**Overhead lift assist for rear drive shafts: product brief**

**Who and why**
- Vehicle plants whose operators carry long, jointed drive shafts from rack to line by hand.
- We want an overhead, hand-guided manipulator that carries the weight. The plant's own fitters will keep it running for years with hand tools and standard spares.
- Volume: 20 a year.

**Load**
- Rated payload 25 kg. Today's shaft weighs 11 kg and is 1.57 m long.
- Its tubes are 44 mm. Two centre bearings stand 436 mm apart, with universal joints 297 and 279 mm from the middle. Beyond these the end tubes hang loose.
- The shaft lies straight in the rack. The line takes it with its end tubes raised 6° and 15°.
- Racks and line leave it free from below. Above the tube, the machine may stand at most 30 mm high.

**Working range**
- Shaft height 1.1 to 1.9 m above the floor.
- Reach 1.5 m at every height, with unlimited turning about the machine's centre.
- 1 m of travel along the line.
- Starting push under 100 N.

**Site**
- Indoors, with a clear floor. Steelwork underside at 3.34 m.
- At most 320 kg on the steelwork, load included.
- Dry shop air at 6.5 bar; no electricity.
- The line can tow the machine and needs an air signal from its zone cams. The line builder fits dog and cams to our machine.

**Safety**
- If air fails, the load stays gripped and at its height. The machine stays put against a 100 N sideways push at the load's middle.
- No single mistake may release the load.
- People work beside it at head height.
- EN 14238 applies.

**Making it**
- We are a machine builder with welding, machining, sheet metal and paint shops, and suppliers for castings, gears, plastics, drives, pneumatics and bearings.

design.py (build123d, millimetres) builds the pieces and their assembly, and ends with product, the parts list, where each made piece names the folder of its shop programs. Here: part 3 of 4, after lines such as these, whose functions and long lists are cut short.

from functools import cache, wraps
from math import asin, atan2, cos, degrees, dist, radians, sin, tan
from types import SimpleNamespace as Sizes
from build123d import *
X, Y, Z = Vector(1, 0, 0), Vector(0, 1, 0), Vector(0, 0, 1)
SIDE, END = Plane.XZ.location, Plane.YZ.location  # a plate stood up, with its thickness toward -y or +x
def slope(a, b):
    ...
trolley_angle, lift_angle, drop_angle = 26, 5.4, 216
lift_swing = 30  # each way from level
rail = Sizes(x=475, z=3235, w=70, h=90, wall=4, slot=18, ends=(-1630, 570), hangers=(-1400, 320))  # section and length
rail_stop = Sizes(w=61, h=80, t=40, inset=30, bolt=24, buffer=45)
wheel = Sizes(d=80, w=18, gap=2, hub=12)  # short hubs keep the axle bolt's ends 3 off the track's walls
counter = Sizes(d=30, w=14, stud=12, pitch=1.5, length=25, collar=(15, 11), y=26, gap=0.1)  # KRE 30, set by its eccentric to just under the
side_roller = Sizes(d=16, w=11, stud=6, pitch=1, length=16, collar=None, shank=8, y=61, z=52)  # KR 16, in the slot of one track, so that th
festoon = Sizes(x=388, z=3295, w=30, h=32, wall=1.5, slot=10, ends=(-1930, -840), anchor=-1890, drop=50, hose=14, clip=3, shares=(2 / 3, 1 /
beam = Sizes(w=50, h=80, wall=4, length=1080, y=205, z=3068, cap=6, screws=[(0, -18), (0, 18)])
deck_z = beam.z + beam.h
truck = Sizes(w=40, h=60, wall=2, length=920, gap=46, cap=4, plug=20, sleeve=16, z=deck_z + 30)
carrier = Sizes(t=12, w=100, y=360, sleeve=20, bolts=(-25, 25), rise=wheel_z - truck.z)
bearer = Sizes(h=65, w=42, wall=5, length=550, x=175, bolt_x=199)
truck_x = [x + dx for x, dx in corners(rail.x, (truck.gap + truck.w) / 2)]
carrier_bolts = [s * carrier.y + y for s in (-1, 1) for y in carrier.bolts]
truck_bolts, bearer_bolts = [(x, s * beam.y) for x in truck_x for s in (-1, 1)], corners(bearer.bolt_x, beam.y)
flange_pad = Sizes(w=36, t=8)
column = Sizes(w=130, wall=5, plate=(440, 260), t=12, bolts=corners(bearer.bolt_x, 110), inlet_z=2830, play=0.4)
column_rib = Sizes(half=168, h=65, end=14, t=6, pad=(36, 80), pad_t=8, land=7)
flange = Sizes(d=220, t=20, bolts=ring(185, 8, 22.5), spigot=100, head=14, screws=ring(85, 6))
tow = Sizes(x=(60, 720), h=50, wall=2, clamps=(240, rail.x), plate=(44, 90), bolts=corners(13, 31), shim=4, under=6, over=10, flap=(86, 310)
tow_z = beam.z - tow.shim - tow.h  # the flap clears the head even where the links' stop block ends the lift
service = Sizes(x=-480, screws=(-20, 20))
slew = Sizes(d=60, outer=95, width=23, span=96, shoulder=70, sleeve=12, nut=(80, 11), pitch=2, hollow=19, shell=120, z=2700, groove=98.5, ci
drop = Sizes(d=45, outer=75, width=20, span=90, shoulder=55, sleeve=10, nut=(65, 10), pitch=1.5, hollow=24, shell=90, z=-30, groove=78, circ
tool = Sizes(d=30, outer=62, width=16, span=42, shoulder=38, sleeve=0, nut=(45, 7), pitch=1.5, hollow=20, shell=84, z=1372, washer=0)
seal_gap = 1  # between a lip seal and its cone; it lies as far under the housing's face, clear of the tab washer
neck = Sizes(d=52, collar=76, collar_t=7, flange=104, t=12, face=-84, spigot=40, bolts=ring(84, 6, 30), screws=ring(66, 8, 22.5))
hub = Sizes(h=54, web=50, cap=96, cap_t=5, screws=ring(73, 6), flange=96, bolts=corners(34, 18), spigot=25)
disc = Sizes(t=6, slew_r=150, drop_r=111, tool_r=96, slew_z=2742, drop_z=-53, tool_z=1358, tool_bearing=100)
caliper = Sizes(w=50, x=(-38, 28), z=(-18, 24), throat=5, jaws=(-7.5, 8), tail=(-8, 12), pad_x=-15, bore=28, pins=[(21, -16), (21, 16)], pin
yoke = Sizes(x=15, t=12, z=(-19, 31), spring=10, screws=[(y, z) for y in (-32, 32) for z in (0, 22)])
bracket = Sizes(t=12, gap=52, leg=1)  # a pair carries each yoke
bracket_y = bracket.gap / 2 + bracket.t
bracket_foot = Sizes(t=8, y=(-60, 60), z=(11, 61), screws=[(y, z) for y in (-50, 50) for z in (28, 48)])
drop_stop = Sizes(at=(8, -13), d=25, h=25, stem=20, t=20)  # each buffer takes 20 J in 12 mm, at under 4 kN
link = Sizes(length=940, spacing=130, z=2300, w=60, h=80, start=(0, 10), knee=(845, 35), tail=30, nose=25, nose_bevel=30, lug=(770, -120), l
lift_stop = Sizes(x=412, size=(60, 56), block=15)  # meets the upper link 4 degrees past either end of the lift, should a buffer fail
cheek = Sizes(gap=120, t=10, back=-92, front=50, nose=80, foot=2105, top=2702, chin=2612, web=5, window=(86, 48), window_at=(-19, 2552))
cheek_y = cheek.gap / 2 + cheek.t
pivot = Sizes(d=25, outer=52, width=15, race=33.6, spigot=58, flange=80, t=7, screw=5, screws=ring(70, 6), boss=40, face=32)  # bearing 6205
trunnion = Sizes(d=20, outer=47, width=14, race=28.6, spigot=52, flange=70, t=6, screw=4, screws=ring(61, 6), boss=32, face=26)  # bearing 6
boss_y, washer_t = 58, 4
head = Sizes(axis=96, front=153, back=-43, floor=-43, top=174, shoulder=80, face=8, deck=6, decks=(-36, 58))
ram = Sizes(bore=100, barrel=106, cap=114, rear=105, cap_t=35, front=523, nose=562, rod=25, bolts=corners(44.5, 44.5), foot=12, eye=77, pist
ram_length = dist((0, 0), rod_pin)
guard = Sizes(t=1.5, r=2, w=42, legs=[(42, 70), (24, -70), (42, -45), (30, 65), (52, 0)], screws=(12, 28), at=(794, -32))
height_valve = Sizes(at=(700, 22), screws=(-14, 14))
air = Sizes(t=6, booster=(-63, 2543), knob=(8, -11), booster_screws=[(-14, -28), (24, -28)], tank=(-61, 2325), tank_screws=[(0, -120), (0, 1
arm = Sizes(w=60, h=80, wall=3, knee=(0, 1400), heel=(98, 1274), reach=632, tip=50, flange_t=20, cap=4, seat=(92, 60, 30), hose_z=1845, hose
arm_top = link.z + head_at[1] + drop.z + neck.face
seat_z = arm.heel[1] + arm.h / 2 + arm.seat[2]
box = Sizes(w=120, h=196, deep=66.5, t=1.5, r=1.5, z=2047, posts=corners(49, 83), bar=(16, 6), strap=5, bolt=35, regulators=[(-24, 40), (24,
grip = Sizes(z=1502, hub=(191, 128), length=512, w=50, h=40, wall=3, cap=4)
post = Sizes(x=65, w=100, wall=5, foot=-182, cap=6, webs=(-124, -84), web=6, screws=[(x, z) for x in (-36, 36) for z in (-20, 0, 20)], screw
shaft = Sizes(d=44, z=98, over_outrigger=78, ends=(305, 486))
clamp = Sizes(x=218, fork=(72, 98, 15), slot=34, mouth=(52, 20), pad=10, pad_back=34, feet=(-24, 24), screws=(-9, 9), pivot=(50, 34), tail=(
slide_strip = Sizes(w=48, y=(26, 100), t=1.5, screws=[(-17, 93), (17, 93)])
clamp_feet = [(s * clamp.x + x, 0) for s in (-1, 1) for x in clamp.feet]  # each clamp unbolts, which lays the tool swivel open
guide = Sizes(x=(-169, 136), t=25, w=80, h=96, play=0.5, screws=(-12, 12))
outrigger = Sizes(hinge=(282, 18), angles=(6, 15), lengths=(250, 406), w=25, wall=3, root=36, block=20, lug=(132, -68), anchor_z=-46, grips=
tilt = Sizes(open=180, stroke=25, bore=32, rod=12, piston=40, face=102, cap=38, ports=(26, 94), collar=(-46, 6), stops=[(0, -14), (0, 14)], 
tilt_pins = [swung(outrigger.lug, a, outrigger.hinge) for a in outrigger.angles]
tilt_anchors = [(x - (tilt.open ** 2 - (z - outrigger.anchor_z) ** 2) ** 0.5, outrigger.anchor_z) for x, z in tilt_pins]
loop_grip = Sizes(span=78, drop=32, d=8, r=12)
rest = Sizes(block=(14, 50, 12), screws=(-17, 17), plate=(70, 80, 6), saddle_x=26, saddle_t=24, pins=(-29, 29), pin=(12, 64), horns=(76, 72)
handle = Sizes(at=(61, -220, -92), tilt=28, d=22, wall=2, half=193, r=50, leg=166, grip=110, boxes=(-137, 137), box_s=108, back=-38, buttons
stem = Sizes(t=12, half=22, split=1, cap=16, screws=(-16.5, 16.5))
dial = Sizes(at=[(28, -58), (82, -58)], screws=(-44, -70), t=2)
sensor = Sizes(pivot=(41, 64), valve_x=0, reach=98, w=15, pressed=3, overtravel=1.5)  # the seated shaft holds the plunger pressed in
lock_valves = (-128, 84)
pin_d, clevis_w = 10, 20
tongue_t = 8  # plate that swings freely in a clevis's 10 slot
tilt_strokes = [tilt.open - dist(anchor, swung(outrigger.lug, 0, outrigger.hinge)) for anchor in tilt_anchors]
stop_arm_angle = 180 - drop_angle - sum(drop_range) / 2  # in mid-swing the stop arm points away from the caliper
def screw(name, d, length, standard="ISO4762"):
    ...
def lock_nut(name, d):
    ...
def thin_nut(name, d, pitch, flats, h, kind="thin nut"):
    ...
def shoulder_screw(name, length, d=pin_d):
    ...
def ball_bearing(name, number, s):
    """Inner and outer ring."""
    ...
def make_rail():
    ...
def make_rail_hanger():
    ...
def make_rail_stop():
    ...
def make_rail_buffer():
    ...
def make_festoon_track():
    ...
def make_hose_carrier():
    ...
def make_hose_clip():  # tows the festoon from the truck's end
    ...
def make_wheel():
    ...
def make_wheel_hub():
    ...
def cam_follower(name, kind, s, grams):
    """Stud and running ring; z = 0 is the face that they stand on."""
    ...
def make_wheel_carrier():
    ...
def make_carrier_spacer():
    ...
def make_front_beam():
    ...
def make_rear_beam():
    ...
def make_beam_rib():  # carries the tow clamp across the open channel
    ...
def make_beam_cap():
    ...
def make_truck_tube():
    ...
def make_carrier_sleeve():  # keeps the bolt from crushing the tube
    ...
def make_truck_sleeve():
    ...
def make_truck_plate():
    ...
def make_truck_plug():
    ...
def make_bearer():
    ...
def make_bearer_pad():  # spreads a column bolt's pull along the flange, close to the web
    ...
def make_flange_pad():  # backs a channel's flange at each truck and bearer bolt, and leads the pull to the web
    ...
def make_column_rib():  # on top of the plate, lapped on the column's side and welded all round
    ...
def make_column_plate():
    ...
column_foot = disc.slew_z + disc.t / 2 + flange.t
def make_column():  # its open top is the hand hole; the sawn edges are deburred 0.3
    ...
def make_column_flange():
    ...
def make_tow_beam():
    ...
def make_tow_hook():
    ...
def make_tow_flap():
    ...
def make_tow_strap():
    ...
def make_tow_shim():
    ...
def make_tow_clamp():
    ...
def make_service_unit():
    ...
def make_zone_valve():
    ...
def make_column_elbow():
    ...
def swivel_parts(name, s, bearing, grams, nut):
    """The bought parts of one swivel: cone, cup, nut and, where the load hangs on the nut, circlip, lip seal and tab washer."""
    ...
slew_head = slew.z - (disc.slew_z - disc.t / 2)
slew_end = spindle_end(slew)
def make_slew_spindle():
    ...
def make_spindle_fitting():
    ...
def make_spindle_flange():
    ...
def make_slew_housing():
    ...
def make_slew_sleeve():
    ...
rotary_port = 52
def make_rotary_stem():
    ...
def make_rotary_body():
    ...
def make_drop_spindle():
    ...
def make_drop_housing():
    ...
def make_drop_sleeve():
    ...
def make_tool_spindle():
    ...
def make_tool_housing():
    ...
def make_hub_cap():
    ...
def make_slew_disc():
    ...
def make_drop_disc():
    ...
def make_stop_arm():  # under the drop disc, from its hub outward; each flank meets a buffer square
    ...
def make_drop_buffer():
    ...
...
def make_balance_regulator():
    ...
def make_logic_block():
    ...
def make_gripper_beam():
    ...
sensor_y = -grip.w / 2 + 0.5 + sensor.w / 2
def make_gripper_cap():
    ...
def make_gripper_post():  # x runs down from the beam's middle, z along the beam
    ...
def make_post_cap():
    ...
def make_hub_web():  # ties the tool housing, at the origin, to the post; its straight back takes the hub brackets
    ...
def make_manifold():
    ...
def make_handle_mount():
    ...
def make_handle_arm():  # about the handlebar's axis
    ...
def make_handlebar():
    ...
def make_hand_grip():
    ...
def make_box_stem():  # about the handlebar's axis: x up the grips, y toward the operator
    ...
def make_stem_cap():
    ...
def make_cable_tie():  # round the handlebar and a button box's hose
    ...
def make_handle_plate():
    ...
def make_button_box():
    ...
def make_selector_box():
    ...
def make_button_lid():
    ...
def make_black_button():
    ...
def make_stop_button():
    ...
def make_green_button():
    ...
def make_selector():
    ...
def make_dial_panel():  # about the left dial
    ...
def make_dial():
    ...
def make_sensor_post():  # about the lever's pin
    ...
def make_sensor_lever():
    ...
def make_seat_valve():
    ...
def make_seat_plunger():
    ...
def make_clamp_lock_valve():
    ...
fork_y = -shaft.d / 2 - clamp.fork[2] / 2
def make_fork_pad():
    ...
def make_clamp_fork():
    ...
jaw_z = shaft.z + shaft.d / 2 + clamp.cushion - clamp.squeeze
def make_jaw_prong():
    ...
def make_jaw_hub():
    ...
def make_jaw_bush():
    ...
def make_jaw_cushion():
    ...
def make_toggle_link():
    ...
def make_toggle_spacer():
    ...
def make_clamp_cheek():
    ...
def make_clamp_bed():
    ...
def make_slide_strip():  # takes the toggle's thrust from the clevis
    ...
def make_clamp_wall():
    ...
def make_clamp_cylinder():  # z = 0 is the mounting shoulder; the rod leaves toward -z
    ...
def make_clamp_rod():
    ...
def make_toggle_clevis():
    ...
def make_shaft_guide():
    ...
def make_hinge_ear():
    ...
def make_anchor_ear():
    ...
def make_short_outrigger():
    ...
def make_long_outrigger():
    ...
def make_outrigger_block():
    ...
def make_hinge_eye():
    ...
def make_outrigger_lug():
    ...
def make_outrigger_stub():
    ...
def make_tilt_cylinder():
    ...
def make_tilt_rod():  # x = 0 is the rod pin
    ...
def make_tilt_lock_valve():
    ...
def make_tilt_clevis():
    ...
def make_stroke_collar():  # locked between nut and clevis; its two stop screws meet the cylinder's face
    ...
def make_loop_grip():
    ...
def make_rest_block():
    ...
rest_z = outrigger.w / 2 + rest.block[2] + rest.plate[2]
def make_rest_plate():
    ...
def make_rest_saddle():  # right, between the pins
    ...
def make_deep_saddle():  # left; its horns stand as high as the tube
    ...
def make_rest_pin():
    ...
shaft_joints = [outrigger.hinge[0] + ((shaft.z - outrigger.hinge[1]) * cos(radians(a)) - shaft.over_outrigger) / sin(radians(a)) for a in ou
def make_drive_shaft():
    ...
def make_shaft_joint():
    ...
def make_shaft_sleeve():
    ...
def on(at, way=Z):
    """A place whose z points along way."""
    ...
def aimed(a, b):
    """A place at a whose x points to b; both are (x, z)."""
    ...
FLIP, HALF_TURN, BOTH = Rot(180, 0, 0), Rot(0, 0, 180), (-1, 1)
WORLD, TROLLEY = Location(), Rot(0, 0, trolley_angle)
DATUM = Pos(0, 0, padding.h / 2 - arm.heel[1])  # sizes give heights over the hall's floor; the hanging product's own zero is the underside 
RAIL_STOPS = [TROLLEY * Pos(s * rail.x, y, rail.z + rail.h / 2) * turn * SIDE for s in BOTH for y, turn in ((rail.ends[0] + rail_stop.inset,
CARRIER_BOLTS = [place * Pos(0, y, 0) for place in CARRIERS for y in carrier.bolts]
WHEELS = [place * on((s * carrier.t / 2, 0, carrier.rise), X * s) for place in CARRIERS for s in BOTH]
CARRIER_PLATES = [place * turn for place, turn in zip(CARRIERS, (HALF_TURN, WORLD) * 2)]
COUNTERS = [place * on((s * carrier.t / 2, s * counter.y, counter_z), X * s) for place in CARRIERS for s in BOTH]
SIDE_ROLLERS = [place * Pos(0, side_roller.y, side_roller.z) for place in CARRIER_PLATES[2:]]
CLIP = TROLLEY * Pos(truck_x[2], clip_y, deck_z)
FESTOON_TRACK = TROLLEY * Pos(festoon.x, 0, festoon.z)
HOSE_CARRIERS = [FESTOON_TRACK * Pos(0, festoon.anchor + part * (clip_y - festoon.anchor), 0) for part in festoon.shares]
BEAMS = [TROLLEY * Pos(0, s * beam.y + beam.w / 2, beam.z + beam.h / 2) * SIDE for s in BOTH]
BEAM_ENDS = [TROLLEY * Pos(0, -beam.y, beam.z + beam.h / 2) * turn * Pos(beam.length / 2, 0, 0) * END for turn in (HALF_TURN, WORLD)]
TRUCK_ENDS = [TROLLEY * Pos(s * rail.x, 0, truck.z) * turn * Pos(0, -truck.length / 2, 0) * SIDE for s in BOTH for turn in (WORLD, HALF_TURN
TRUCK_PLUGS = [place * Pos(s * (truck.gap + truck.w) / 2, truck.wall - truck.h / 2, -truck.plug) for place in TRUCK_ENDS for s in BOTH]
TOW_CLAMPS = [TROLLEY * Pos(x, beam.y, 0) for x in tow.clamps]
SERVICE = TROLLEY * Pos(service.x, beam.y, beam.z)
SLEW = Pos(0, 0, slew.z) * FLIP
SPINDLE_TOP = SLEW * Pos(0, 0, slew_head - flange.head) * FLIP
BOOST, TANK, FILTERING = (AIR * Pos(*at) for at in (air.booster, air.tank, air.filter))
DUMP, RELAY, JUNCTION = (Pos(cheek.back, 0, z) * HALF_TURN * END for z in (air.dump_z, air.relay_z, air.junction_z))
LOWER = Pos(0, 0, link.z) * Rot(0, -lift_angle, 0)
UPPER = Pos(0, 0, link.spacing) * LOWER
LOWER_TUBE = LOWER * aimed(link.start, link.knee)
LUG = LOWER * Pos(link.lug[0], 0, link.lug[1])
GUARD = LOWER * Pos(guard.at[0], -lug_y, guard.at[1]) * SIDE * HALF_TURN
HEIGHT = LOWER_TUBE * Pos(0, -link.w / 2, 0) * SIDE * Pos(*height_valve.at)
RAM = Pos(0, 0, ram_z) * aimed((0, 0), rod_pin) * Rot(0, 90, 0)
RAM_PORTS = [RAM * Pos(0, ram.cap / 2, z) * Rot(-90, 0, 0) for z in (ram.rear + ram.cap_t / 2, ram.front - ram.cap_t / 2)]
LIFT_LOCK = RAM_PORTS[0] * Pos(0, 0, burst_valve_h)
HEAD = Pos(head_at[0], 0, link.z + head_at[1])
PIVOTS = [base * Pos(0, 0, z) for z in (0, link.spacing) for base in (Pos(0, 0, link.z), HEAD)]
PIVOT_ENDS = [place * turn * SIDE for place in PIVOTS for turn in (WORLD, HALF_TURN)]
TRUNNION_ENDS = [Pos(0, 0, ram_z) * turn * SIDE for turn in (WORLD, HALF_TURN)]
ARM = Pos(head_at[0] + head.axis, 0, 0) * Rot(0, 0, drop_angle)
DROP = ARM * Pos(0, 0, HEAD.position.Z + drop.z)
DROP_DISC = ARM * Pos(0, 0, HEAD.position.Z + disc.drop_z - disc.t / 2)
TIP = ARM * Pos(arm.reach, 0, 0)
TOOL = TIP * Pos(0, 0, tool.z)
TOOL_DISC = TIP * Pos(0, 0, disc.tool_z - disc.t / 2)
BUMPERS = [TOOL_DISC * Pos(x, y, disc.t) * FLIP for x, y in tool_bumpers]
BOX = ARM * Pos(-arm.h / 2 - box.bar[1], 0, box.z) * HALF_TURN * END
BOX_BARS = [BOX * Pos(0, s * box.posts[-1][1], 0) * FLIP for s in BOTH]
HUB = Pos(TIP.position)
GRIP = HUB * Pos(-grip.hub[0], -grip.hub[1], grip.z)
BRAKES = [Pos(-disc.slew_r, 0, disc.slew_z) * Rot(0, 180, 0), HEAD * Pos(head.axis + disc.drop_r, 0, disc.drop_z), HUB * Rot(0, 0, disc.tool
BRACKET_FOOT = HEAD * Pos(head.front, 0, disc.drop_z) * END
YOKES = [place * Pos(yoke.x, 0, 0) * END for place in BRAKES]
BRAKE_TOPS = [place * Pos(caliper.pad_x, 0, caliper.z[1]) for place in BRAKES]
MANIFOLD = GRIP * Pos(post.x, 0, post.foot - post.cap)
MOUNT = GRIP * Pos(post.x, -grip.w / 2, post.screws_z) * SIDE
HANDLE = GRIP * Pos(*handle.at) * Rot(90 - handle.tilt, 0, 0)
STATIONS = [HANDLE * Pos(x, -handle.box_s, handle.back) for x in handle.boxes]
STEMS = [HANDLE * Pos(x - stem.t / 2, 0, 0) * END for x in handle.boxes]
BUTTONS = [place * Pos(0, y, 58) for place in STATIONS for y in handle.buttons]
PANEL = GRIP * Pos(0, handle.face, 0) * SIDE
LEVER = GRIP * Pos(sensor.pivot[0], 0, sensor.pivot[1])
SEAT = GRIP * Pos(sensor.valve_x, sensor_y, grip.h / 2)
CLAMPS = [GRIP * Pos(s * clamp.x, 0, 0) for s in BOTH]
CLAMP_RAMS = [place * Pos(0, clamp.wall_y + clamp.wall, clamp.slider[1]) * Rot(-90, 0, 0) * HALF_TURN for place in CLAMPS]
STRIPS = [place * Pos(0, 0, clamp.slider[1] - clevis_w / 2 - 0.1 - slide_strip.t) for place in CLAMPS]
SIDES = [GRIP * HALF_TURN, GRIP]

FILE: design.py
OUTRIGGERS = [side * Pos(outrigger.hinge[0], 0, outrigger.hinge[1]) * Rot(0, -a, 0) for side, a in zip(SIDES, outrigger.angles)]
TILTS = [side * aimed(anchor, pin) for side, anchor, pin in zip(SIDES, tilt_anchors, tilt_pins)]
TILT_ENDS = [place * Pos(tilt.open, 0, 0) for place in TILTS]
TILT_RAMS = [TILTS[0] * FLIP, TILTS[1]]  # ports toward the operator
TILT_LOCKS = [place * Pos(tilt.ports[0], -tilt.cap / 2, 0) * SIDE for place in TILT_RAMS]
COLLARS = [place * Pos(tilt.collar[0], 0, 0) * END for place in TILT_ENDS]
LEVEL_STOPS = [place * Pos(tilt.face + stroke + length, 0, 0) * END for place, stroke, length in zip(TILTS, tilt_strokes, tilt.screws)]
RESTS = [place * Pos(length - rest.block[0] / 2 - 3, 0, rest_z) for place, length in zip(OUTRIGGERS, outrigger.lengths)]
SADDLES = [place * Pos(rest.saddle_x - rest.saddle_t / 2, 0, 0) * END for place in RESTS]
SHAFT_ENDS = [side * Pos(x, 0, shaft.z) * Rot(0, -a, 0) * on((end, 0, 0), X) for side, x, a, end in zip(SIDES, shaft_joints, outrigger.angles, shaft.ends)]
EAR_PINS = OUTRIGGERS + TILTS
CLEVIS_PINS = [place * on((0, *clamp.slider), X) for place in CLAMPS] + [place * SIDE for place in TILT_ENDS]

HANDS = ("left", "right")
JAWS, TOGGLES, SLIDERS, RIGGERS, BARRELS, RODS = ([f"{hand} {what}" for hand in HANDS] for what in ("jaw", "toggle", "clamp rod", "outrigger", "tilt barrel", "tilt rod"))
BRAKED, PISTONS = ["slewing body", "head", "gripper"], ["slew brake", "drop brake", "tool brake"]
CALIPERS = ["slew caliper", "drop caliper", "tool caliper"]
CHEEKS, LINKS = ["slewing body", "head"] * 2, ["lower link", "upper link"]
ROLLERS = [f"wheel {k + 1}" for k in range(len(WHEELS))]
UNDER_ROLLERS, GUIDE_ROLLERS, GLIDERS = ([f"{what} {k + 1}" for k in range(len(places))] for what, places in (("counter roller", COUNTERS), ("side roller", SIDE_ROLLERS), ("hose carrier", HOSE_CARRIERS)))

bodies, copies = {}, {}


def fit(part, body, *places):
    """Copies of a piece at these places; several bodies share them evenly, in order."""
    owners, known = [body] if isinstance(body, str) else body, copies.setdefault(part.card.name, [])
    for k, place in enumerate(places):
        known.append(Sizes(place=place, part=part))
        bodies.setdefault(owners[k * len(owners) // len(places)], []).append(f"{part.card.name}-{len(known)}")
    return [DATUM * place * part for place in places]


def each(places, *within):
    return [place * inner for place in (places if isinstance(places, list) else [places]) for inner in within]


def pattern(places, spots, z=0, turn=WORLD):
    return each(places, *[Pos(x, y, z) * turn for x, y in spots])


def opposed(place, s, gap=0):
    """The two ends of a swivel, each with its z toward the middle."""
    return each(place, Pos(0, 0, -gap), Pos(0, 0, s.span + gap) * FLIP)


# ======== Words for the product
def some(name, *numbers):
    """These copies of a piece, or all of them."""
    return [f"{name}-{k}" for k in numbers or range(1, len(copies[name]) + 1)]


def share(name, k, count):
    """The copies of a piece that belong to the k-th of so many like units, from 0."""
    names = some(name)
    return names[k * len(names) // count:(k + 1) * len(names) // count]


def listed(names):
    return some(names) if isinstance(names, str) else names


def joined(how, these, those):
    """Joins two rows of copies in order; the shorter row's are shared evenly."""
    a, b = listed(these), listed(those)
    count = max(len(a), len(b))
    return [[a[k * len(a) // count], b[k * len(b) // count], how] for k in range(count)]


def at(place, *point):
    return tuple((DATUM * place * Pos(*(point or (0, 0, 0)))).position)


def toward(place, way):
    return tuple((place * Pos(way)).position - place.position)


def copy_of(name):
    kind, _, number = name.rpartition("-")
    return copies[kind][int(number) - 1]


def put(names, way=Z, travel=None, frame=None):
    """One step for each copy; it comes from way, in its own coordinates or in the frame's."""
    steps = []
    for name in listed(names):
        copy = copy_of(name)
        reach = travel or round(abs(copy.part.bounding_box(optimal=False).size.dot(way))) + 15
        steps.append({"put": [name], "from": toward(frame or copy.place, way), "travel": reach})
    return steps


def unit(names, way=Z, travel=80):
    """The parts of one bought unit, put in together."""
    return [{**put(names[:1], way, travel)[0], "put": names}]


def group(name, steps, frame, way, travel):
    first = {"put": steps[0]["put"]} if "put" in steps[0] else steps[0]
    return [{"group": name, "steps": [first, *steps[1:]]}, {"put": [f"@{name}"], "from": toward(frame, way), "travel": travel}]


def joint(name, kind, parent, child, place, axis, **more):
    return {"name": name, "type": kind, "on": parent, "moves": child, "at": at(place), "axis": toward(place, axis), **more}


def hose(d, *stations, finish="black rubber"):
    """Stations are (body, place, point) or (body, place, point, direction); the others follow the run of the hose."""
    points = [Vector(at(place, *point)) for _, place, point, *_ in stations]
    runs = [(b - a).normalized() for a, b in zip(points, points[1:])]
    ways = [Vector(toward(s[1], Vector(s[3]))) if len(s) > 3 else runs[max(k - 1, 0)] + runs[min(k, len(runs) - 1)] for k, s in enumerate(stations)]
    return {"d": d, "finish": finish, "through": [[s[0], tuple(p), tuple(w.normalized())] for s, p, w in zip(stations, points, ways)]}


if __name__ == "__main__":
    slew_set = swivel_parts("Slew", slew, "taper roller bearing 32012 X, 60 x 95 x 23", 600, ("KM 12", 170))
    drop_set = swivel_parts("Drop", drop, "taper roller bearing 32009 X, 45 x 75 x 20", 340, ("KM 9", 120))
    tool_set = swivel_parts("Tool", tool, "sealed angular contact bearing 7206 B 2RS, 30 x 62 x 16", 200, ("KM 6", 45))
    pivot_inner, pivot_outer = ball_bearing("Pivot", 6205, pivot)
    trunnion_inner, trunnion_outer = ball_bearing("Trunnion", 6204, trunnion)
    counter_stud, counter_ring = cam_follower("Counter", "cam follower KRE 30 PP with eccentric collar", counter, 90)
    side_stud, side_ring = cam_follower("Side", "cam follower KR 16 PP", side_roller, 20)
    bracket_sides = [Pos(0, y, 0) * SIDE for y in (-bracket.gap / 2, bracket_y)]
    truck_half, top, pair = truck.gap / 2 + truck.w, grip.h / 2, [(-18, 0), (18, 0)]
    cheek_sides = [Pos(0, y, 0) * SIDE for y in (-cheek.gap / 2, cheek_y)]
    ear_sides = [Pos(0, y, 0) * SIDE for y in (-outrigger.gap / 2, outrigger.gap / 2 + outrigger.ear)]
    prong_sides = [Pos(x, 0, 0) * END for x in (-clamp.hub / 2 - clamp.prong, clamp.hub / 2)]
    assembly = Compound(children=[
        *fit(make_rail(), "runway", *pattern(TROLLEY, [(-rail.x, 0), (rail.x, 0)], rail.z)),  # Rail
        *fit(make_rail_hanger(), "runway", *pattern(TROLLEY, [(s * rail.x, y) for s in BOTH for y in rail.hangers], rail.z)),  # Rail hanger
        *fit(make_rail_stop(), "runway", *RAIL_STOPS),  # Rail stop
        *fit(make_rail_buffer(), "runway", *each(RAIL_STOPS, Pos(0, 0, rail_stop.t / 2))),  # Rail buffer
        *fit(screw("Stop bolt", 10, 90), "runway", *each(RAIL_STOPS, on((rail.w / 2, rail_stop.bolt, 0), X))),  # Stop bolt
        *fit(lock_nut("Stop nut", 10), "runway", *each(RAIL_STOPS, on((-rail.w / 2, rail_stop.bolt, 0), -X))),  # Stop nut
        *fit(make_festoon_track(), "runway", FESTOON_TRACK),  # Festoon track
        *fit(make_hose_carrier(), GLIDERS, *HOSE_CARRIERS),  # Hose carrier

        *fit(make_front_beam(), "trolley", BEAMS[0]),  # Front beam
        *fit(make_rear_beam(), "trolley", BEAMS[1]),  # Rear beam
        *fit(make_beam_rib(), "trolley", *each(TOW_CLAMPS, Pos(-beam.cap / 2, 0, beam.z + beam.h / 2) * END)),  # Beam rib
        *fit(make_beam_cap(), "trolley", *BEAM_ENDS),  # Beam cap
        *fit(make_truck_tube(), "trolley", *pattern(TROLLEY, [(x, 0) for x in truck_x], truck.z, Rot(0, 0, 90))),  # Truck tube
        *fit(make_truck_plate(), "trolley", *TRUCK_ENDS),  # Truck plate
        *fit(make_truck_plug(), "trolley", *TRUCK_PLUGS),  # Truck plug
        *fit(make_hose_clip(), "trolley", CLIP),  # Hose clip
        *fit(screw("Plug bolt", 8, 16, "ISO4017"), "trolley", *[place * on((0, -truck.wall - festoon.clip * (k == 4), truck.plug / 2), -Y) for k, place in enumerate(TRUCK_PLUGS)]),  # Plug bolt
        *fit(make_truck_sleeve(), "trolley", *pattern(TROLLEY, truck_bolts, deck_z)),  # Truck sleeve
        *fit(make_carrier_sleeve(), "trolley", *[TROLLEY * on((x - side * truck.w / 2, y, truck.z), X * side) for x, side in zip(truck_x, BOTH * 2) for y in carrier_bolts]),  # Carrier sleeve
        *fit(screw("Truck bolt", 10, 90, "ISO4017"), "trolley", *pattern(TROLLEY, truck_bolts, deck_z + truck.h)),  # Truck bolt
        *fit(make_flange_pad(), "trolley", *pattern(TROLLEY, bearer_bolts, deck_z + bearer.wall), *pattern(TROLLEY, truck_bolts + bearer_bolts, deck_z - beam.wall, FLIP)),  # Flange pad
        *fit(screw("Bearer bolt", 10, 40, "ISO4017"), "trolley", *pattern(TROLLEY, bearer_bolts, deck_z + bearer.wall + flange_pad.t)),  # Bearer bolt
        *fit(lock_nut("Beam nut", 10), "trolley", *pattern(TROLLEY, truck_bolts + bearer_bolts, deck_z - beam.wall - flange_pad.t, FLIP)),  # Beam nut
        *fit(make_bearer(), "trolley", *[TROLLEY * turn * Pos(bearer.x, 0, deck_z + bearer.h / 2) * END for turn in (HALF_TURN, WORLD)]),  # Bearer
        *fit(make_wheel_carrier(), "trolley", *each(CARRIER_PLATES, Pos(-carrier.t / 2, 0, 0) * END)),  # Wheel carrier
        *fit(make_carrier_spacer(), "trolley", *each(CARRIER_BOLTS, *[on((s * carrier.t / 2, 0, 0), X * s) for s in BOTH])),  # Carrier spacer
        *fit(screw("Carrier bolt", 12, 150, "ISO4017"), "trolley", *each(CARRIER_BOLTS, on((truck_half, 0, 0), X))),  # Carrier bolt
        *fit(lock_nut("Carrier nut", 12), "trolley", *each(CARRIER_BOLTS, on((-truck_half, 0, 0), -X))),  # Carrier nut
        *fit(make_wheel_hub(), "trolley", *WHEELS),  # Wheel hub
        *fit(make_wheel(), ROLLERS, *WHEELS),  # Wheel
        *fit(screw("Wheel bolt", 10, 45), "trolley", *each(WHEELS[1::2], Pos(0, 0, wheel.hub))),  # Wheel bolt
        *fit(thin_nut("Wheel nut", 10, 1.5, 16, 8, "low all-metal lock nut"), "trolley", *each(WHEELS[::2], Pos(0, 0, wheel.hub))),  # Wheel nut
        *fit(counter_stud, "trolley", *COUNTERS),  # Counter stud
        *fit(counter_ring, UNDER_ROLLERS, *COUNTERS),  # Counter roller
        *fit(thin_nut("Counter nut", counter.stud, counter.pitch, 19, 10, "all-metal lock nut"), "trolley", *each(COUNTERS, Pos(0, 0, -carrier.t) * FLIP)),  # Counter nut
        *fit(side_stud, "trolley", *SIDE_ROLLERS),  # Side stud
        *fit(side_ring, GUIDE_ROLLERS, *SIDE_ROLLERS),  # Side roller
        *fit(make_tow_beam(), "trolley", TROLLEY * Pos(tow.x[0], beam.y, tow_z + tow.h / 2)),  # Tow beam
        *fit(make_tow_hook(), "trolley", TROLLEY * Pos(tow.x[1], beam.y - beam.w / 2, tow_z) * SIDE),  # Tow hook
        *fit(make_tow_flap(), "trolley", TROLLEY * Pos(*tow.flap_at, tow_z) * FLIP),  # Tow flap
        *fit(make_tow_strap(), "trolley", *each(TOW_CLAMPS, Pos(0, 0, tow_z) * FLIP)),  # Tow strap
        *fit(make_tow_shim(), "trolley", *each(TOW_CLAMPS, Pos(0, 0, beam.z) * FLIP)),  # Tow shim
        *fit(make_tow_clamp(), "trolley", *each(TOW_CLAMPS, Pos(0, 0, deck_z))),  # Tow clamp
        *fit(screw("Tow bolt", 8, 150), "trolley", *pattern(TOW_CLAMPS, tow.bolts, tow_z - tow.under, FLIP)),  # Tow bolt
        *fit(make_service_unit(), "trolley", SERVICE),  # Service unit
        *fit(screw("Service screw", 4, 8), "trolley", *pattern(SERVICE, [(x, 0) for x in service.screws], -3, FLIP)),  # Service screw
        *fit(make_zone_valve(), "trolley", *each(BEAM_ENDS, Pos(0, 0, beam.cap))),  # Zone valve
        *fit(screw("Zone screw", 5, 30), "trolley", *pattern(BEAM_ENDS, beam.screws, beam.cap + 24)),  # Zone screw
        *fit(make_column_plate(), "trolley", TROLLEY * Pos(0, 0, deck_z - column.t)),  # Column plate
        *fit(make_column_rib(), "trolley", *[TROLLEY * Pos(0, (s * (column.w + column_rib.t) + column_rib.t) / 2, deck_z) * SIDE for s in BOTH]),  # Column rib
        *fit(make_bearer_pad(), "trolley", *pattern(TROLLEY, column.bolts, deck_z + bearer.wall)),  # Bearer pad
        *fit(make_column(), "trolley", TROLLEY * Pos(0, 0, column_foot) * Rot(0, -90, 0)),  # Column
        *fit(make_column_flange(), "trolley", TROLLEY * Pos(0, 0, column_foot) * FLIP),  # Column flange
        *fit(make_column_elbow(), "trolley", TROLLEY * Pos(-column.w / 2, 0, column.inlet_z) * Rot(0, -90, 0)),  # Column elbow
        *fit(screw("Column bolt", 12, 45, "ISO4017"), "trolley", *pattern(TROLLEY, column.bolts, deck_z - column.t, FLIP)),  # Column bolt
        *fit(lock_nut("Column nut", 12), "trolley", *pattern(TROLLEY, column.bolts, deck_z + bearer.wall + column_rib.pad_t)),  # Column nut

        *fit(make_slew_disc(), "trolley", TROLLEY * Pos(0, 0, disc.slew_z - disc.t / 2)),  # Slew disc
        *fit(make_spindle_flange(), "trolley", TROLLEY * SLEW * Pos(0, 0, slew_head)),  # Spindle flange
        *fit(screw("Flange bolt", 12, 45), "trolley", *pattern(TROLLEY, flange.bolts, column_foot)),  # Flange bolt
        *fit(make_slew_spindle(), "trolley", TROLLEY * SLEW),  # Slew spindle
        *fit(screw("Spindle screw", 8, 30), "trolley", *pattern(TROLLEY * SLEW, flange.screws, slew_head - flange.head, FLIP)),  # Spindle screw
        *fit(make_spindle_fitting(), "trolley", SPINDLE_TOP),  # Spindle fitting
        *fit(slew_set.cone, "trolley", *opposed(SLEW, slew)),  # Slew cone
        *fit(slew_set.cup, "slewing body", *opposed(SLEW, slew)),  # Slew cup
        *fit(slew_set.circlip, "slewing body", *opposed(SLEW, slew, -slew.width)),  # Slew circlip
        *fit(slew_set.seal, "slewing body", *each(opposed(SLEW, slew, seal_gap), FLIP)),  # Slew seal
        *fit(make_slew_sleeve(), "trolley", SLEW * Pos(0, 0, slew.span)),  # Slew sleeve
        *fit(slew_set.washer, "trolley", TROLLEY * SLEW * Pos(0, 0, slew.span + slew.sleeve)),  # Slew tab washer
        *fit(slew_set.nut, "trolley", TROLLEY * SLEW * Pos(0, 0, slew.span + slew.sleeve + slew.washer)),  # Slew nut
        *fit(make_rotary_stem(), "trolley", SLEW * Pos(0, 0, slew_end)),  # Rotary stem
        *fit(make_rotary_body(), "slewing body", SLEW * Pos(0, 0, slew_end)),  # Rotary body
        *fit(make_slew_housing(), "slewing body", SLEW),  # Slew housing
        *fit(make_body_cheek(), "slewing body", *each(PIVOTS[0], *cheek_sides)),  # Body cheek
        *fit(make_body_roof(), "slewing body", Pos(0, 0, cheek.top)),  # Body roof
        *fit(make_body_back(), "slewing body", Pos(cheek.back, 0, link.z) * END),  # Body back
        *fit(make_body_front(), "slewing body", Pos(cheek.nose - cheek.web, 0, cheek.top) * END),  # Body front
        *fit(make_air_plate(), "slewing body", Pos(0, -cheek_y, link.z) * SIDE),  # Air plate
        *fit(make_booster(), "slewing body", BOOST),  # Booster
        *fit(make_booster_knob(), "slewing body", BOOST * Pos(*air.knob, 76)),  # Booster knob
        *fit(screw("Booster screw", 6, 90), "slewing body", *pattern(BOOST, air.booster_screws, 76)),  # Booster screw
        *fit(make_tank(), "slewing body", TANK),  # Tank
        *fit(screw("Tank screw", 6, 20), "slewing body", *pattern(TANK, air.tank_screws, 4)),  # Tank screw
        *fit(make_filter_regulator(), "slewing body", FILTERING),  # Filter regulator
        *fit(make_filter_knob(), "slewing body", FILTERING * on((0, 30, 23), Y)),  # Filter knob
        *fit(screw("Filter screw", 4, 50), "slewing body", *pattern(FILTERING, air.filter_screws, 46)),  # Filter screw
        *fit(make_relay_valve(), "slewing body", RELAY),  # Relay valve
        *fit(screw("Relay screw", 5, 60), "slewing body", *pattern(RELAY, [(x, 0) for x in air.relay_screws], 55)),  # Relay screw
        *fit(make_junction_block(), "slewing body", JUNCTION),  # Junction block
        *fit(make_dump_valve(), "slewing body", DUMP),  # Dump valve
        *fit(screw("Junction screw", 5, 50), "slewing body", *pattern([JUNCTION, DUMP], [(x, 0) for x in air.relay_screws], 45)),  # Junction screw

        *fit(make_lower_link(), "lower link", LOWER_TUBE),  # Lower link
        *fit(make_link_crank(), "lower link", LOWER * aimed(link.knee, (link.length, 0))),  # Link crank
        *fit(make_rod_lug(), "lower link", *each(LUG, *[Pos(0, y, 0) * SIDE for y in (-link.lug_gap / 2, lug_y)])),  # Rod lug
        *fit(make_stop_block(), "lower link", LOWER_TUBE * Pos(lift_stop.x, 0, link.h / 2)),  # Stop block
        *fit(make_rod_guard(), "lower link", GUARD),  # Rod guard
        *fit(screw("Guard screw", 5, 10, "ISO7380"), "lower link", *pattern(GUARD, [(x, 0) for x in guard.screws], guard.t)),  # Guard screw
        *fit(make_height_valve(), "lower link", HEIGHT),  # Height valve
        *fit(screw("Height screw", 4, 8, "ISO7380"), "lower link", *pattern(HEIGHT, [(x, 0) for x in height_valve.screws], 2)),  # Height screw
        *fit(make_upper_link(), "upper link", UPPER * Pos(0, 0, link.start[1])),  # Upper link
        *fit(make_link_boss(), LINKS, *PIVOT_ENDS[::2]),  # Link boss
        *fit(make_pivot_pin(), LINKS, *PIVOT_ENDS[::2]),  # Pivot pin
        *fit(pivot_inner, LINKS, *each(PIVOT_ENDS, Pos(0, 0, boss_y))),  # Pivot inner ring
        *fit(pivot_outer, CHEEKS, *each(PIVOT_ENDS, Pos(0, 0, boss_y))),  # Pivot outer ring
        *fit(make_pivot_housing(), CHEEKS, *each(PIVOT_ENDS, Pos(0, 0, cheek_y))),  # Pivot housing
        *fit(screw("Pivot screw", pivot.screw, 16, "ISO7380"), CHEEKS, *pattern(PIVOT_ENDS, pivot.screws, cheek_y + pivot.t)),  # Pivot screw
        *fit(make_pivot_cap(), LINKS, *each(PIVOT_ENDS, Pos(0, 0, boss_y + pivot.width))),  # Pivot cap
        *fit(screw("Pivot bolt", 8, 20, "ISO7380"), LINKS, *each(PIVOT_ENDS, Pos(0, 0, boss_y + pivot.width + washer_t))),  # Pivot bolt

        *fit(make_lift_cylinder(), "lift barrel", RAM),  # Lift cylinder
        *fit(make_lift_buffer(), "lift barrel", RAM * Pos(0, 0, stop_tube[1]), RAM * Pos(0, 0, ram.front - ram.cap_t) * FLIP),  # Lift buffer
        *fit(make_lift_rod(), "lift rod", RAM * Pos(0, 0, ram_length)),  # Lift rod
        *fit(make_rod_eye(), "lift rod", RAM * Pos(0, 0, ram_length)),  # Rod eye
        *fit(thin_nut("Eye nut", 20, 1.5, 30, 10), "lift rod", RAM * Pos(0, 0, ram_length - ram.eye - 10)),  # Eye nut
        *fit(make_rod_pin(), "lower link", LUG * on((0, lug_y, 0), Y)),  # Rod pin
        *fit(make_burst_valve(), "lift barrel", RAM_PORTS[0]),  # Burst valve
        *fit(make_lift_lock_valve(), "lift barrel", LIFT_LOCK),  # Lift lock valve
        *fit(make_silencer(), "lift barrel", RAM_PORTS[1]),  # Silencer
        *fit(make_cylinder_foot(), "lift barrel", RAM * Pos(0, 0, ram.rear - ram.foot)),  # Cylinder foot
        *fit(make_cylinder_arm(), "lift barrel", RAM * Rot(0, -90, 0) * Pos(0, ram.foot / 2, 0) * SIDE),  # Cylinder arm
        *fit(screw("Foot screw", 10, 30), "lift barrel", *pattern(RAM, ram.bolts, ram.rear - ram.foot, FLIP)),  # Foot screw
        *fit(make_trunnion_boss(), "lift barrel", TRUNNION_ENDS[0]),  # Trunnion boss

        *fit(make_trunnion_pin(), "lift barrel", TRUNNION_ENDS[0]),  # Trunnion pin
        *fit(trunnion_inner, "lift barrel", *each(TRUNNION_ENDS, Pos(0, 0, boss_y))),  # Trunnion inner ring
        *fit(trunnion_outer, "slewing body", *each(TRUNNION_ENDS, Pos(0, 0, boss_y))),  # Trunnion outer ring
        *fit(make_trunnion_housing(), "slewing body", *each(TRUNNION_ENDS, Pos(0, 0, cheek_y))),  # Trunnion housing
        *fit(screw("Trunnion screw", trunnion.screw, 16, "ISO7380"), "slewing body", *pattern(TRUNNION_ENDS, trunnion.screws, cheek_y + trunnion.t)),  # Trunnion screw
        *fit(make_trunnion_cap(), ["lift barrel", "lift barrel", "lower link"], *each(TRUNNION_ENDS, Pos(0, 0, boss_y + trunnion.width)), LUG * SIDE * Pos(0, 0, lug_y)),  # Trunnion cap
        *fit(screw("Trunnion bolt", 8, 20, "ISO7380"), ["lift barrel", "lift barrel", "lower link"], *each(TRUNNION_ENDS, Pos(0, 0, boss_y + trunnion.width + washer_t)), LUG * SIDE * Pos(0, 0, lug_y + washer_t)),  # Trunnion bolt

        *fit(make_head_cheek(), "head", *each(HEAD, *cheek_sides)),  # Head cheek
        *fit(make_head_deck(), "head", *[HEAD * Pos(head.axis, 0, z) for z in head.decks]),  # Head deck
        *fit(make_head_front(), "head", HEAD * Pos(head.front - head.face, 0, 0) * END),  # Head front
        *fit(make_drop_housing(), "head", DROP),  # Drop housing
        *fit(drop_set.cup, "head", *opposed(DROP, drop)),  # Drop cup
        *fit(drop_set.circlip, "head", *opposed(DROP, drop, -drop.width)),  # Drop circlip
        *fit(drop_set.seal, "head", *each(opposed(DROP, drop, seal_gap), FLIP)),  # Drop seal
        *fit(drop_set.cone, "C-arm", *opposed(DROP, drop)),  # Drop cone
        *fit(make_drop_spindle(), "C-arm", DROP),  # Drop spindle
        *fit(make_drop_sleeve(), "C-arm", DROP * Pos(0, 0, drop.span)),  # Drop sleeve
        *fit(drop_set.washer, "C-arm", DROP * Pos(0, 0, drop.span + drop.sleeve)),  # Drop tab washer
        *fit(drop_set.nut, "C-arm", DROP * Pos(0, 0, drop.span + drop.sleeve + drop.washer)),  # Drop nut
        *fit(make_drop_disc(), "C-arm", DROP_DISC),  # Drop disc
        *fit(make_stop_arm(), "C-arm", DROP_DISC * Rot(0, 0, stop_arm_angle) * FLIP),  # Stop arm
        *fit(screw("Disc screw", 5, 12, "ISO7380"), "C-arm", *pattern(DROP_DISC, neck.screws, disc.t)),  # Disc screw
        *fit(screw("Neck bolt", 8, 20), "C-arm", *pattern(DROP, neck.bolts, neck.face + neck.t)),  # Neck bolt
        *fit(make_arm_flange(), "C-arm", ARM * Pos(0, 0, arm_top)),  # Arm flange
        *fit(make_drop_tube(), "C-arm", ARM * aimed((0, arm_top - arm.flange_t), arm.knee)),  # Drop tube
        *fit(make_knee_tube(), "C-arm", ARM * aimed(arm.knee, arm.heel)),  # Knee tube
        *fit(make_reach_tube(), "C-arm", ARM * Pos(arm.heel[0], 0, arm.heel[1])),  # Reach tube
        *fit(make_arm_cap(), "C-arm", TIP * Pos(arm.tip, 0, arm.heel[1]) * END),  # Arm cap
        *fit(make_tool_seat(), "C-arm", TIP * Pos(0, 0, seat_z - arm.seat[2] / 2)),  # Tool seat
        *fit(make_hose_liner(), "C-arm", TIP * Pos(0, 0, seat_z - arm.seat[2])),  # Hose liner
        *fit(make_rear_padding(), "C-arm", ARM * Pos(0, 0, arm.heel[1]) * SIDE),  # Rear padding
        *fit(make_front_padding(), "C-arm", ARM * Pos(0, 0, arm.heel[1]) * HALF_TURN * SIDE),  # Front padding
        *fit(make_box_bar(), "C-arm", *BOX_BARS),  # Box bar
        *fit(make_box_strap(), "C-arm", *each(BOX_BARS, Pos(0, 0, box.bar[1] + arm.h))),  # Box strap
        *fit(screw("Strap screw", 5, 90), "C-arm", *pattern(BOX_BARS, [(-box.bolt, 0), (box.bolt, 0)], box.bar[1] + arm.h + box.strap)),  # Strap screw
        *fit(make_valve_box(), "C-arm", BOX),  # Valve box
        *fit(make_lid_spacer(), "C-arm", *pattern(BOX, box.posts, box.t)),  # Lid spacer
        *fit(make_box_lid(), "C-arm", BOX * Pos(0, 0, box.deep)),  # Box lid
        *fit(screw("Lid screw", 5, 10, "ISO7380"), "C-arm", *pattern(BOX, box.posts, box.deep + box.t)),  # Lid screw
        *fit(make_grommet(), "C-arm", *[BOX * on((x, -box.h / 2, box.deep / 2), -Y) for x in box.glands], *pattern(BOX, [(0, y) for y in box.loop], box.deep + box.t)),  # Grommet
        *fit(make_balance_regulator(), "C-arm", *pattern(BOX, box.regulators, box.t)),  # Balance regulator
        *fit(make_logic_block(), "C-arm", BOX * Pos(*box.logic, box.t)),  # Logic block
        *fit(screw("Valve screw", 4, 8, "ISO7380"), "C-arm", *pattern(BOX, box_screws, 0, FLIP)),  # Valve screw

        *fit(make_tool_spindle(), "C-arm", TOOL),  # Tool spindle
        *fit(make_tool_disc(), "C-arm", TOOL_DISC),  # Tool disc
        *fit(screw("Tool bolt", 8, 30), "C-arm", *pattern(TOOL_DISC, hub.bolts, disc.t)),  # Tool bolt
        *fit(make_stop_pin(), "C-arm", *BUMPERS),  # Stop pin
        *fit(make_swivel_bumper(), "C-arm", *each(BUMPERS, FLIP)),  # Swivel bumper
        *fit(tool_set.cone, "C-arm", *opposed(TOOL, tool)),  # Tool cone
        *fit(tool_set.nut, "C-arm", TOOL * Pos(0, 0, tool.span)),  # Tool nut
        *fit(tool_set.cup, "gripper", *opposed(TOOL, tool)),  # Tool cup
        *fit(make_tool_housing(), "gripper", TOOL),  # Tool housing
        *fit(make_hub_cap(), "gripper", TOOL * Pos(0, 0, hub.h)),  # Hub cap
        *fit(make_plate_grommet(), ["slewing body", "gripper"], SLEW * on((cheek.back, 0, slew_end + rotary_port), -X), TOOL * Pos(0, 0, hub.h + hub.cap_t)),  # Plate grommet
        *fit(screw("Hub screw", 5, 12), "gripper", *pattern(TOOL, hub.screws, hub.h + hub.cap_t)),  # Hub screw

        *fit(make_caliper_bracket(), "slewing body", *each(BRAKES[0], *bracket_sides)),  # Caliper bracket
        *fit(make_head_bracket(), "head", *each(BRAKES[1], *bracket_sides)),  # Head bracket
        *fit(make_hub_bracket(), "gripper", *each(BRAKES[2], *bracket_sides)),  # Hub bracket
        *fit(make_drop_buffer(), "head", *[BRAKES[1] * on((drop_stop.at[0], s * bracket_y, drop_stop.at[1]), Y * s) for s in BOTH]),  # Drop buffer
        *fit(make_bracket_foot(), "head", BRACKET_FOOT),  # Bracket foot
        *fit(screw("Bracket screw", 8, 16, "ISO7380"), "head", *pattern(BRACKET_FOOT, bracket_foot.screws, bracket_foot.t)),  # Bracket screw
        *fit(make_caliper_yoke(), BRAKED, *YOKES),  # Caliper yoke
        *fit(screw("Yoke screw", 6, 20), BRAKED, *pattern(YOKES, yoke.screws, yoke.t)),  # Yoke screw
        *fit(make_caliper(), CALIPERS, *each(BRAKES, Pos(0, caliper.w / 2, 0) * SIDE)),  # Caliper
        *fit(make_caliper_bush(), CALIPERS, *pattern(BRAKES, caliper.pins, caliper.tail[0])),  # Caliper bush
        *fit(make_caliper_spring(), BRAKED, *pattern(BRAKES, caliper.pins, caliper.tail[1])),  # Caliper spring
        *fit(shoulder_screw("Caliper bolt", *caliper.pin[::-1]), BRAKED, *pattern(BRAKES, caliper.pins, caliper.tail[0] + caliper.pin[1])),  # Caliper bolt
        *fit(make_brake_cylinder(), CALIPERS, *BRAKE_TOPS),  # Brake cylinder
        *fit(screw("Brake screw", 5, 70), CALIPERS, *pattern(BRAKE_TOPS, caliper.screws, caliper.cylinder)),  # Brake screw
        *fit(make_brake_piston(), PISTONS, *BRAKE_TOPS),  # Brake piston
        *fit(make_brake_pad(), CALIPERS + PISTONS, *each(BRAKES, Pos(caliper.pad_x, 0, caliper.jaws[0])), *each(BRAKES, Pos(caliper.pad_x, 0, caliper.jaws[1]) * FLIP)),  # Brake pad

        *fit(make_gripper_beam(), "gripper", GRIP),  # Gripper beam
        *fit(make_gripper_cap(), "gripper", *each(SIDES, Pos(grip.length / 2, 0, 0) * END)),  # Gripper cap
        *fit(screw("Vent screw", 6, 8, "ISO7380"), "gripper", GRIP * on((post.x, -grip.w / 2, -6), -Y)),  # Vent screw
        *fit(make_gripper_post(), "gripper", GRIP * Pos(post.x, 0, 0) * Rot(0, 90, 0)),  # Gripper post
        *fit(make_post_cap(), "gripper", GRIP * Pos(post.x, 0, post.foot) * FLIP),  # Post cap
        *fit(make_hub_web(), "gripper", *[HUB * Pos(0, 0, grip.z + z) for z in post.webs]),  # Hub web
        *fit(make_manifold(), "gripper", MANIFOLD),  # Manifold
        *fit(screw("Manifold screw", 5, 40), "gripper", *pattern(MANIFOLD, [(x, 0) for x in post.manifold], -34, FLIP)),  # Manifold screw
        *fit(make_handle_mount(), "gripper", MOUNT),  # Handle mount
        *fit(screw("Mount screw", 5, 12), "gripper", *pattern(MOUNT, post.screws, 6)),  # Mount screw
        *fit(make_handle_arm(), "gripper", GRIP * Pos(handle.arm_x - handle.arm_t / 2, *handle.at[1:]) * END),  # Handle arm
        *fit(make_handlebar(), "gripper", HANDLE),  # Handlebar
        *fit(make_hand_grip(), "gripper", *[HANDLE * on((s * handle.half, -handle.leg, 0), -Y) for s in BOTH]),  # Hand grip
        *fit(make_box_stem(), "gripper", *STEMS),  # Box stem
        *fit(make_stem_cap(), "gripper", *STEMS),  # Stem cap
        *fit(screw("Stem screw", 5, 25), "gripper", *each(STEMS, *[on((stem.cap, y, stem.t / 2), X) for y in stem.screws])),  # Stem screw
        *fit(make_cable_tie(), "gripper", *[HANDLE * Pos(x, 0, 0) for x in handle.ties]),  # Cable tie
        *fit(make_handle_plate(), "gripper", *each(STATIONS, Rot(0, 180, 0))),  # Handle plate
        *fit(make_button_box(), "gripper", STATIONS[0]),  # Button box
        *fit(make_selector_box(), "gripper", STATIONS[1]),  # Selector box
        *fit(make_button_lid(), "gripper", *each(STATIONS, Pos(0, 0, 40))),  # Button lid
        *fit(screw("Station screw", 4, 12, "ISO7380"), "gripper", *pattern(STATIONS, [(0, y) for y in handle.screws], -4, FLIP)),  # Station screw
        *fit(make_stop_button(), "gripper", BUTTONS[0]),  # Stop button
        *fit(make_black_button(), "gripper", BUTTONS[1], *BUTTONS[3:5]),  # Black button
        *fit(make_green_button(), "gripper", BUTTONS[2]),  # Green button
        *fit(make_selector(), "gripper", BUTTONS[5]),  # Selector
        *fit(make_dial_panel(), "gripper", PANEL * Pos(*dial.at[0])),  # Dial panel
        *fit(screw("Panel screw", 4, 8, "ISO7380"), "gripper", *pattern(PANEL, [(handle.arm_x, z) for z in dial.screws], dial.t)),  # Panel screw
        *fit(make_dial(), "gripper", *pattern(PANEL, dial.at, dial.t)),  # Dial
        *fit(thin_nut("Dial nut", 22, 1, 27, 5), "gripper", *pattern(PANEL, dial.at, 0, FLIP)),  # Dial nut
        *fit(make_sensor_post(), "gripper", LEVER * Pos(0, -grip.w / 2, 0) * SIDE),  # Sensor post
        *fit(make_sensor_lever(), "sensor lever", LEVER * Pos(0, sensor_y + sensor.w / 2, 0) * SIDE),  # Sensor lever
        *fit(shoulder_screw("Lever pin", 16), "gripper", LEVER * on((0, 16 - grip.w / 2, 0), Y)),  # Lever pin
        *fit(make_seat_valve(), "gripper", SEAT),  # Seat valve
        *fit(make_seat_plunger(), "plunger", SEAT),  # Seat plunger
        *fit(screw("Seat screw", 3, 8), "gripper", *pattern(SEAT, pair, 4)),  # Seat screw
        *fit(make_clamp_lock_valve(), "gripper", *[GRIP * Pos(x, 0, top) for x in lock_valves]),  # Clamp lock valve
        *fit(screw("Lock screw", 3, 20), "gripper", *pattern([GRIP * Pos(x, 0, top) for x in lock_valves], pair, 14)),  # Lock screw

        *fit(make_shaft_guide(), "gripper", *[GRIP * Pos(x - guide.t / 2, 0, top) * END for x in guide.x]),  # Shaft guide
        *fit(screw("Guide screw", 6, 16), "gripper", *pattern(GRIP, [(x, y) for x in guide.x for y in guide.screws], top - grip.wall, FLIP)),  # Guide screw
        *fit(make_fork_pad(), "gripper", *each(CLAMPS, Pos(0, 0, top))),  # Fork pad
        *fit(screw("Clamp screw", 8, 12), "gripper", *pattern(GRIP, clamp_feet, top - grip.wall, FLIP)),  # Clamp screw
        *fit(make_clamp_fork(), "gripper", *each(CLAMPS, Pos(0, -shaft.d / 2, top + clamp.pad) * SIDE)),  # Clamp fork
        *fit(screw("Fork screw", 6, 20), "gripper", *pattern(CLAMPS, [(x, fork_y) for x in clamp.screws], top + clamp.pad + 12)),  # Fork screw
        *fit(make_clamp_cheek(), "gripper", *each(CLAMPS, *[Pos(x, 0, 0) * END for x in (-clamp.gap / 2 - clamp.cheek, clamp.gap / 2)])),  # Clamp cheek
        *fit(make_clamp_bed(), "gripper", *each(STRIPS, Rot(0, 180, 0))),  # Clamp bed
        *fit(make_slide_strip(), "gripper", *STRIPS),  # Slide strip
        *fit(screw("Strip screw", 4, 8, "ISO7380"), "gripper", *pattern(STRIPS, slide_strip.screws, slide_strip.t)),  # Strip screw
        *fit(make_clamp_wall(), "gripper", *each(CLAMP_RAMS, Pos(0, 0, -clamp.wall))),  # Clamp wall
        *fit(make_clamp_cylinder(), "gripper", *CLAMP_RAMS),  # Clamp cylinder
        *fit(thin_nut("Nose nut", 30, 1.5, 36, 8), "gripper", *each(CLAMP_RAMS, Pos(0, 0, -clamp.wall) * FLIP)),  # Nose nut
        *fit(make_clamp_rod(), SLIDERS, *CLAMP_RAMS),  # Clamp rod
        *fit(make_toggle_clevis(), SLIDERS, *each(CLAMPS, Pos(0, *clamp.slider) * Rot(-90, 0, 0))),  # Toggle clevis
        *fit(make_toggle_link(), TOGGLES, *each(CLAMPS, Pos(-tongue_t / 2, *clamp.slider) * END * Rot(0, 0, slope(clamp.slider, clamp.tail)))),  # Toggle link
        *fit(make_jaw_prong(), JAWS, *each(CLAMPS, *prong_sides)),  # Jaw prong
        *fit(make_jaw_hub(), JAWS, *each(CLAMPS, on((-clamp.hub / 2, *clamp.pivot), X))),  # Jaw hub
        *fit(make_jaw_bush(), JAWS, *pattern(each(CLAMPS, *prong_sides), [clamp.pivot])),  # Jaw bush
        *fit(make_jaw_cushion(), JAWS, *pattern(CLAMPS, [(s * (clamp.hub + clamp.prong) / 2, 0) for s in BOTH], jaw_z, FLIP)),  # Jaw cushion
        *fit(make_toggle_spacer(), JAWS, *each(CLAMPS, *[on((s * clamp.hub / 2, *clamp.tail), X * -s) for s in BOTH])),  # Toggle spacer
        *fit(shoulder_screw("Toggle pin", clamp.hub + 2 * clamp.prong), JAWS, *each(CLAMPS, on((clamp.hub / 2 + clamp.prong, *clamp.tail), X))),  # Toggle pin
        *fit(lock_nut("Toggle nut", 8), JAWS, *each(CLAMPS, on((-clamp.hub / 2 - clamp.prong, *clamp.tail), -X))),  # Toggle nut
        *fit(shoulder_screw("Jaw pin", clamp.gap + 2 * clamp.cheek), "gripper", *each(CLAMPS, on((clamp.gap / 2 + clamp.cheek, *clamp.pivot), X))),  # Jaw pin
        *fit(lock_nut("Jaw nut", 8), "gripper", *each(CLAMPS, on((-clamp.gap / 2 - clamp.cheek, *clamp.pivot), -X))),  # Jaw nut

        *fit(make_hinge_ear(), "gripper", *pattern(each(SIDES, *ear_sides), [outrigger.hinge])),  # Hinge ear
        *fit(make_anchor_ear(), "gripper", *[side * ear * Pos(*anchor) for side, anchor in zip(SIDES, tilt_anchors) for ear in ear_sides]),  # Anchor ear
        *fit(shoulder_screw("Ear pin", outrigger.gap + 2 * outrigger.ear), "gripper", *each(EAR_PINS, on((0, -outrigger.gap / 2 - outrigger.ear, 0), -Y))),  # Ear pin
        *fit(lock_nut("Ear nut", 8), "gripper", *each(EAR_PINS, on((0, outrigger.gap / 2 + outrigger.ear, 0), Y))),  # Ear nut
        *fit(make_short_outrigger(), RIGGERS[0], OUTRIGGERS[0]),  # Short outrigger
        *fit(make_long_outrigger(), RIGGERS[1], OUTRIGGERS[1]),  # Long outrigger
        *fit(make_outrigger_block(), RIGGERS, *each(OUTRIGGERS, Pos(outrigger.root + outrigger.block / 2, 0, 0))),  # Outrigger block
        *fit(make_hinge_eye(), RIGGERS, *OUTRIGGERS),  # Hinge eye
        *fit(thin_nut("Hinge nut", 16, 2, 24, 8), RIGGERS, *each(OUTRIGGERS, on((outrigger.root, 0, 0), -X))),  # Hinge nut
        *fit(make_outrigger_lug(), RIGGERS, *pattern(each(OUTRIGGERS, SIDE), [outrigger.lug], -tongue_t / 2)),  # Outrigger lug
        *fit(make_outrigger_stub(), RIGGERS, *[place * Pos(x, 0, outrigger.w / 2) for place, x in zip(OUTRIGGERS, outrigger.stubs)]),  # Outrigger stub
        *fit(make_loop_grip(), RIGGERS, *[place * Pos(x + loop_grip.span / 2, 0, -outrigger.w / 2 - loop_grip.drop) * Rot(-90, 0, 0) for place, x in zip(OUTRIGGERS, outrigger.grips)]),  # Loop grip
        *fit(screw("Grip screw", 4, 12), RIGGERS, *[place * Pos(x + dx, 0, outrigger.wall - outrigger.w / 2) for place, x in zip(OUTRIGGERS, outrigger.grips) for dx in (0, loop_grip.span)]),  # Grip screw
        *fit(make_rest_block(), RIGGERS, *each(RESTS, Pos(0, 0, outrigger.w / 2 - rest_z))),  # Rest block
        *fit(make_rest_plate(), RIGGERS, *each(RESTS, Pos(0, 0, -rest.plate[2]))),  # Rest plate
        *fit(screw("Rest screw", 5, 16), RIGGERS, *pattern(RESTS, [(0, y) for y in rest.screws])),  # Rest screw
        *fit(make_deep_saddle(), RIGGERS[0], SADDLES[0]),  # Deep saddle
        *fit(make_rest_saddle(), RIGGERS[1], SADDLES[1]),  # Rest saddle
        *fit(screw("Saddle screw", 5, 16), RIGGERS, *pattern(RESTS, [(rest.saddle_x, y) for y in guide.screws], -rest.plate[2], FLIP)),  # Saddle screw
        *fit(make_rest_pin(), RIGGERS[1], *pattern(RESTS[1], [(rest.saddle_x, y) for y in rest.pins], rest.pin[1], FLIP)),  # Rest pin
        *fit(screw("Pin screw", 8, 16, "ISO7380"), RIGGERS[1], *pattern(RESTS[1], [(rest.saddle_x, y) for y in rest.pins], -rest.plate[2], FLIP)),  # Pin screw
        *fit(make_tilt_cylinder(), BARRELS, *TILT_RAMS),  # Tilt cylinder
        *fit(make_tilt_lock_valve(), BARRELS, *TILT_LOCKS),  # Tilt lock valve
        *fit(make_tilt_rod(), RODS, *TILT_ENDS),  # Tilt rod
        *fit(make_tilt_clevis(), RODS, *each(TILT_ENDS, Rot(0, -90, 0) * Rot(0, 0, 90))),  # Tilt clevis
        *fit(make_stroke_collar(), RODS, *COLLARS),  # Stroke collar
        *fit(screw("Long stop screw", 5, tilt.screws[0], "ISO4026"), RODS[0], *pattern(LEVEL_STOPS[0], tilt.stops)),  # Long stop screw
        *fit(screw("Short stop screw", 5, tilt.screws[1], "ISO4026"), RODS[1], *pattern(LEVEL_STOPS[1], tilt.stops)),  # Short stop screw
        *fit(thin_nut("Collar nut", 5, 0.8, 8, 4, "nut"), RODS, *pattern(COLLARS, tilt.stops, tilt.collar[1])),  # Collar nut
        *fit(thin_nut("Rod nut", 10, 1.25, 16, 5), SLIDERS + RODS, *each(CLAMPS, on((0, clamp.slider[0] + 65, clamp.slider[1]), -Y)), *each(TILT_ENDS, on((-51, 0, 0), X))),  # Rod nut
        *fit(shoulder_screw("Clevis pin", clevis_w), SLIDERS + RODS, *each(CLEVIS_PINS, Pos(0, 0, clevis_w / 2))),  # Clevis pin
        *fit(lock_nut("Clevis nut", 8), SLIDERS + RODS, *each(CLEVIS_PINS, Pos(0, 0, -clevis_w / 2) * FLIP)),  # Clevis nut

        *fit(make_drive_shaft(), "gripper", GRIP * Pos(0, 0, shaft.z)),  # Drive shaft
        *fit(make_shaft_joint(), "gripper", SHAFT_ENDS[0]),  # Shaft joint
        *fit(make_shaft_sleeve(), "gripper", SHAFT_ENDS[1]),  # Shaft sleeve
    ])

    # Welds are MAG, and TIG on the stainless stop pins and stop arm. Screws without a lock nut are set with threadlocker, which is not listed as glue
    joins = [
        *joined("clamp", "Rail hanger", "Rail"),  # by the hanger's own set screws
        *[j for a, b in (
            ("Beam cap", "Front beam"), ("Beam rib", "Rear beam"), ("Truck sleeve", "Truck tube"), ("Carrier sleeve", "Truck tube"), ("Truck plug", "Truck plate"),
            ("Tow hook", "Tow beam"), ("Tow flap", "Tow beam"), ("Column plate", "Column"), ("Column rib", "Column plate"), ("Column rib", "Column"), ("Column flange", "Column"),
            ("Body roof", "Slew housing"), ("Body cheek", "Slew housing"), ("Body cheek", "Body roof"), ("Body back", "Body cheek"), ("Body front", "Body cheek"),
            ("Caliper bracket", "Body back"), ("Caliper bracket", "Body roof"), ("Head bracket", "Bracket foot"), ("Stop pin", "Tool disc"), ("Stop arm", "Drop disc"),
            ("Link crank", "Lower link"), ("Rod lug", "Lower link"), ("Stop block", "Lower link"),
            ("Link boss", ["Lower link-1", "Link crank-1", "Upper link-1", "Upper link-1"]), ("Trunnion boss", "Cylinder arm"), ("Cylinder arm", "Cylinder foot"),
            ("Head deck", "Drop housing"), ("Head cheek", some("Head deck", 1)), ("Head cheek", some("Head deck", 2)), ("Head front", "Head cheek"),
            ("Arm flange", "Drop tube"), ("Knee tube", "Drop tube"), ("Reach tube", "Knee tube"), ("Arm cap", "Reach tube"), ("Tool seat", "Reach tube"),
            ("Gripper cap", "Gripper beam"), ("Gripper post", "Gripper beam"), ("Post cap", "Gripper post"), ("Hub web", "Gripper post"), ("Hub web", "Tool housing"), ("Hub bracket", some("Hub web", 1)), ("Hub bracket", some("Hub web", 2)),
            ("Sensor post", "Gripper beam"), ("Clamp cheek", "Fork pad"), ("Clamp bed", "Clamp cheek"), ("Clamp wall", "Clamp cheek"),
            ("Hinge ear", "Gripper cap"), ("Anchor ear", "Gripper beam"), ("Jaw prong", "Jaw hub"),
            ("Handle arm", "Handle mount"), ("Handlebar", "Handle arm"), ("Handle plate", "Box stem"),
        ) for j in joined("weld", a, b)],
        *[j for kind in ("Outrigger block", "Outrigger lug", "Outrigger stub", "Rest block") for j in joined("weld", kind, ["Short outrigger-1", "Long outrigger-1"])],
        *[j for a, b in (
            ("Slew cup", "Slew housing"), ("Slew seal", "Slew housing"), ("Drop cup", "Drop housing"), ("Drop seal", "Drop housing"), ("Tool cup", "Tool housing"),
            ("Pivot outer ring", "Pivot housing"), ("Trunnion outer ring", "Trunnion housing"), ("Jaw bush", "Jaw prong"), ("Swivel bumper", "Stop pin"), ("Hand grip", "Handlebar"),
            ("Caliper bush", "Caliper"), *[(some(f"{swivel} cone", 1), f"{swivel} spindle") for swivel in ("Slew", "Drop", "Tool")],
        ) for j in joined("press", a, b)],
        *joined("clamp", "Box stem", "Handlebar"), *joined("clamp", "Stem cap", "Handlebar"), *joined("tie", "Cable tie", "Handlebar"),
        *joined("glue", "Lift buffer", "Lift cylinder"),  # bonded in by the cylinder's maker
        *joined("glue", "Jaw cushion", "Jaw prong"), *joined("glue", "Brake pad", some("Caliper") + some("Brake piston")),
        *joined("glue", ["Rear padding-1", "Front padding-1"], "Reach tube"), *joined("glue", "Rear padding", "Front padding"),  # a sewn cover would come off without cutting
        *joined("snap", "Grommet", ["Valve box-1", "Box lid-1"]), *joined("snap", "Plate grommet", ["Body back-1", "Hub cap-1"]), *joined("snap", "Hose liner", "Reach tube"),
    ]

    lift_range = [-lift_swing - lift_angle, lift_swing - lift_angle]
    run_out = rail_stop.inset + rail_stop.t / 2 + rail_stop.buffer + carrier.y + carrier.w / 2
    travel_range = [run_out - rail.ends[1], -rail.ends[0] - run_out]
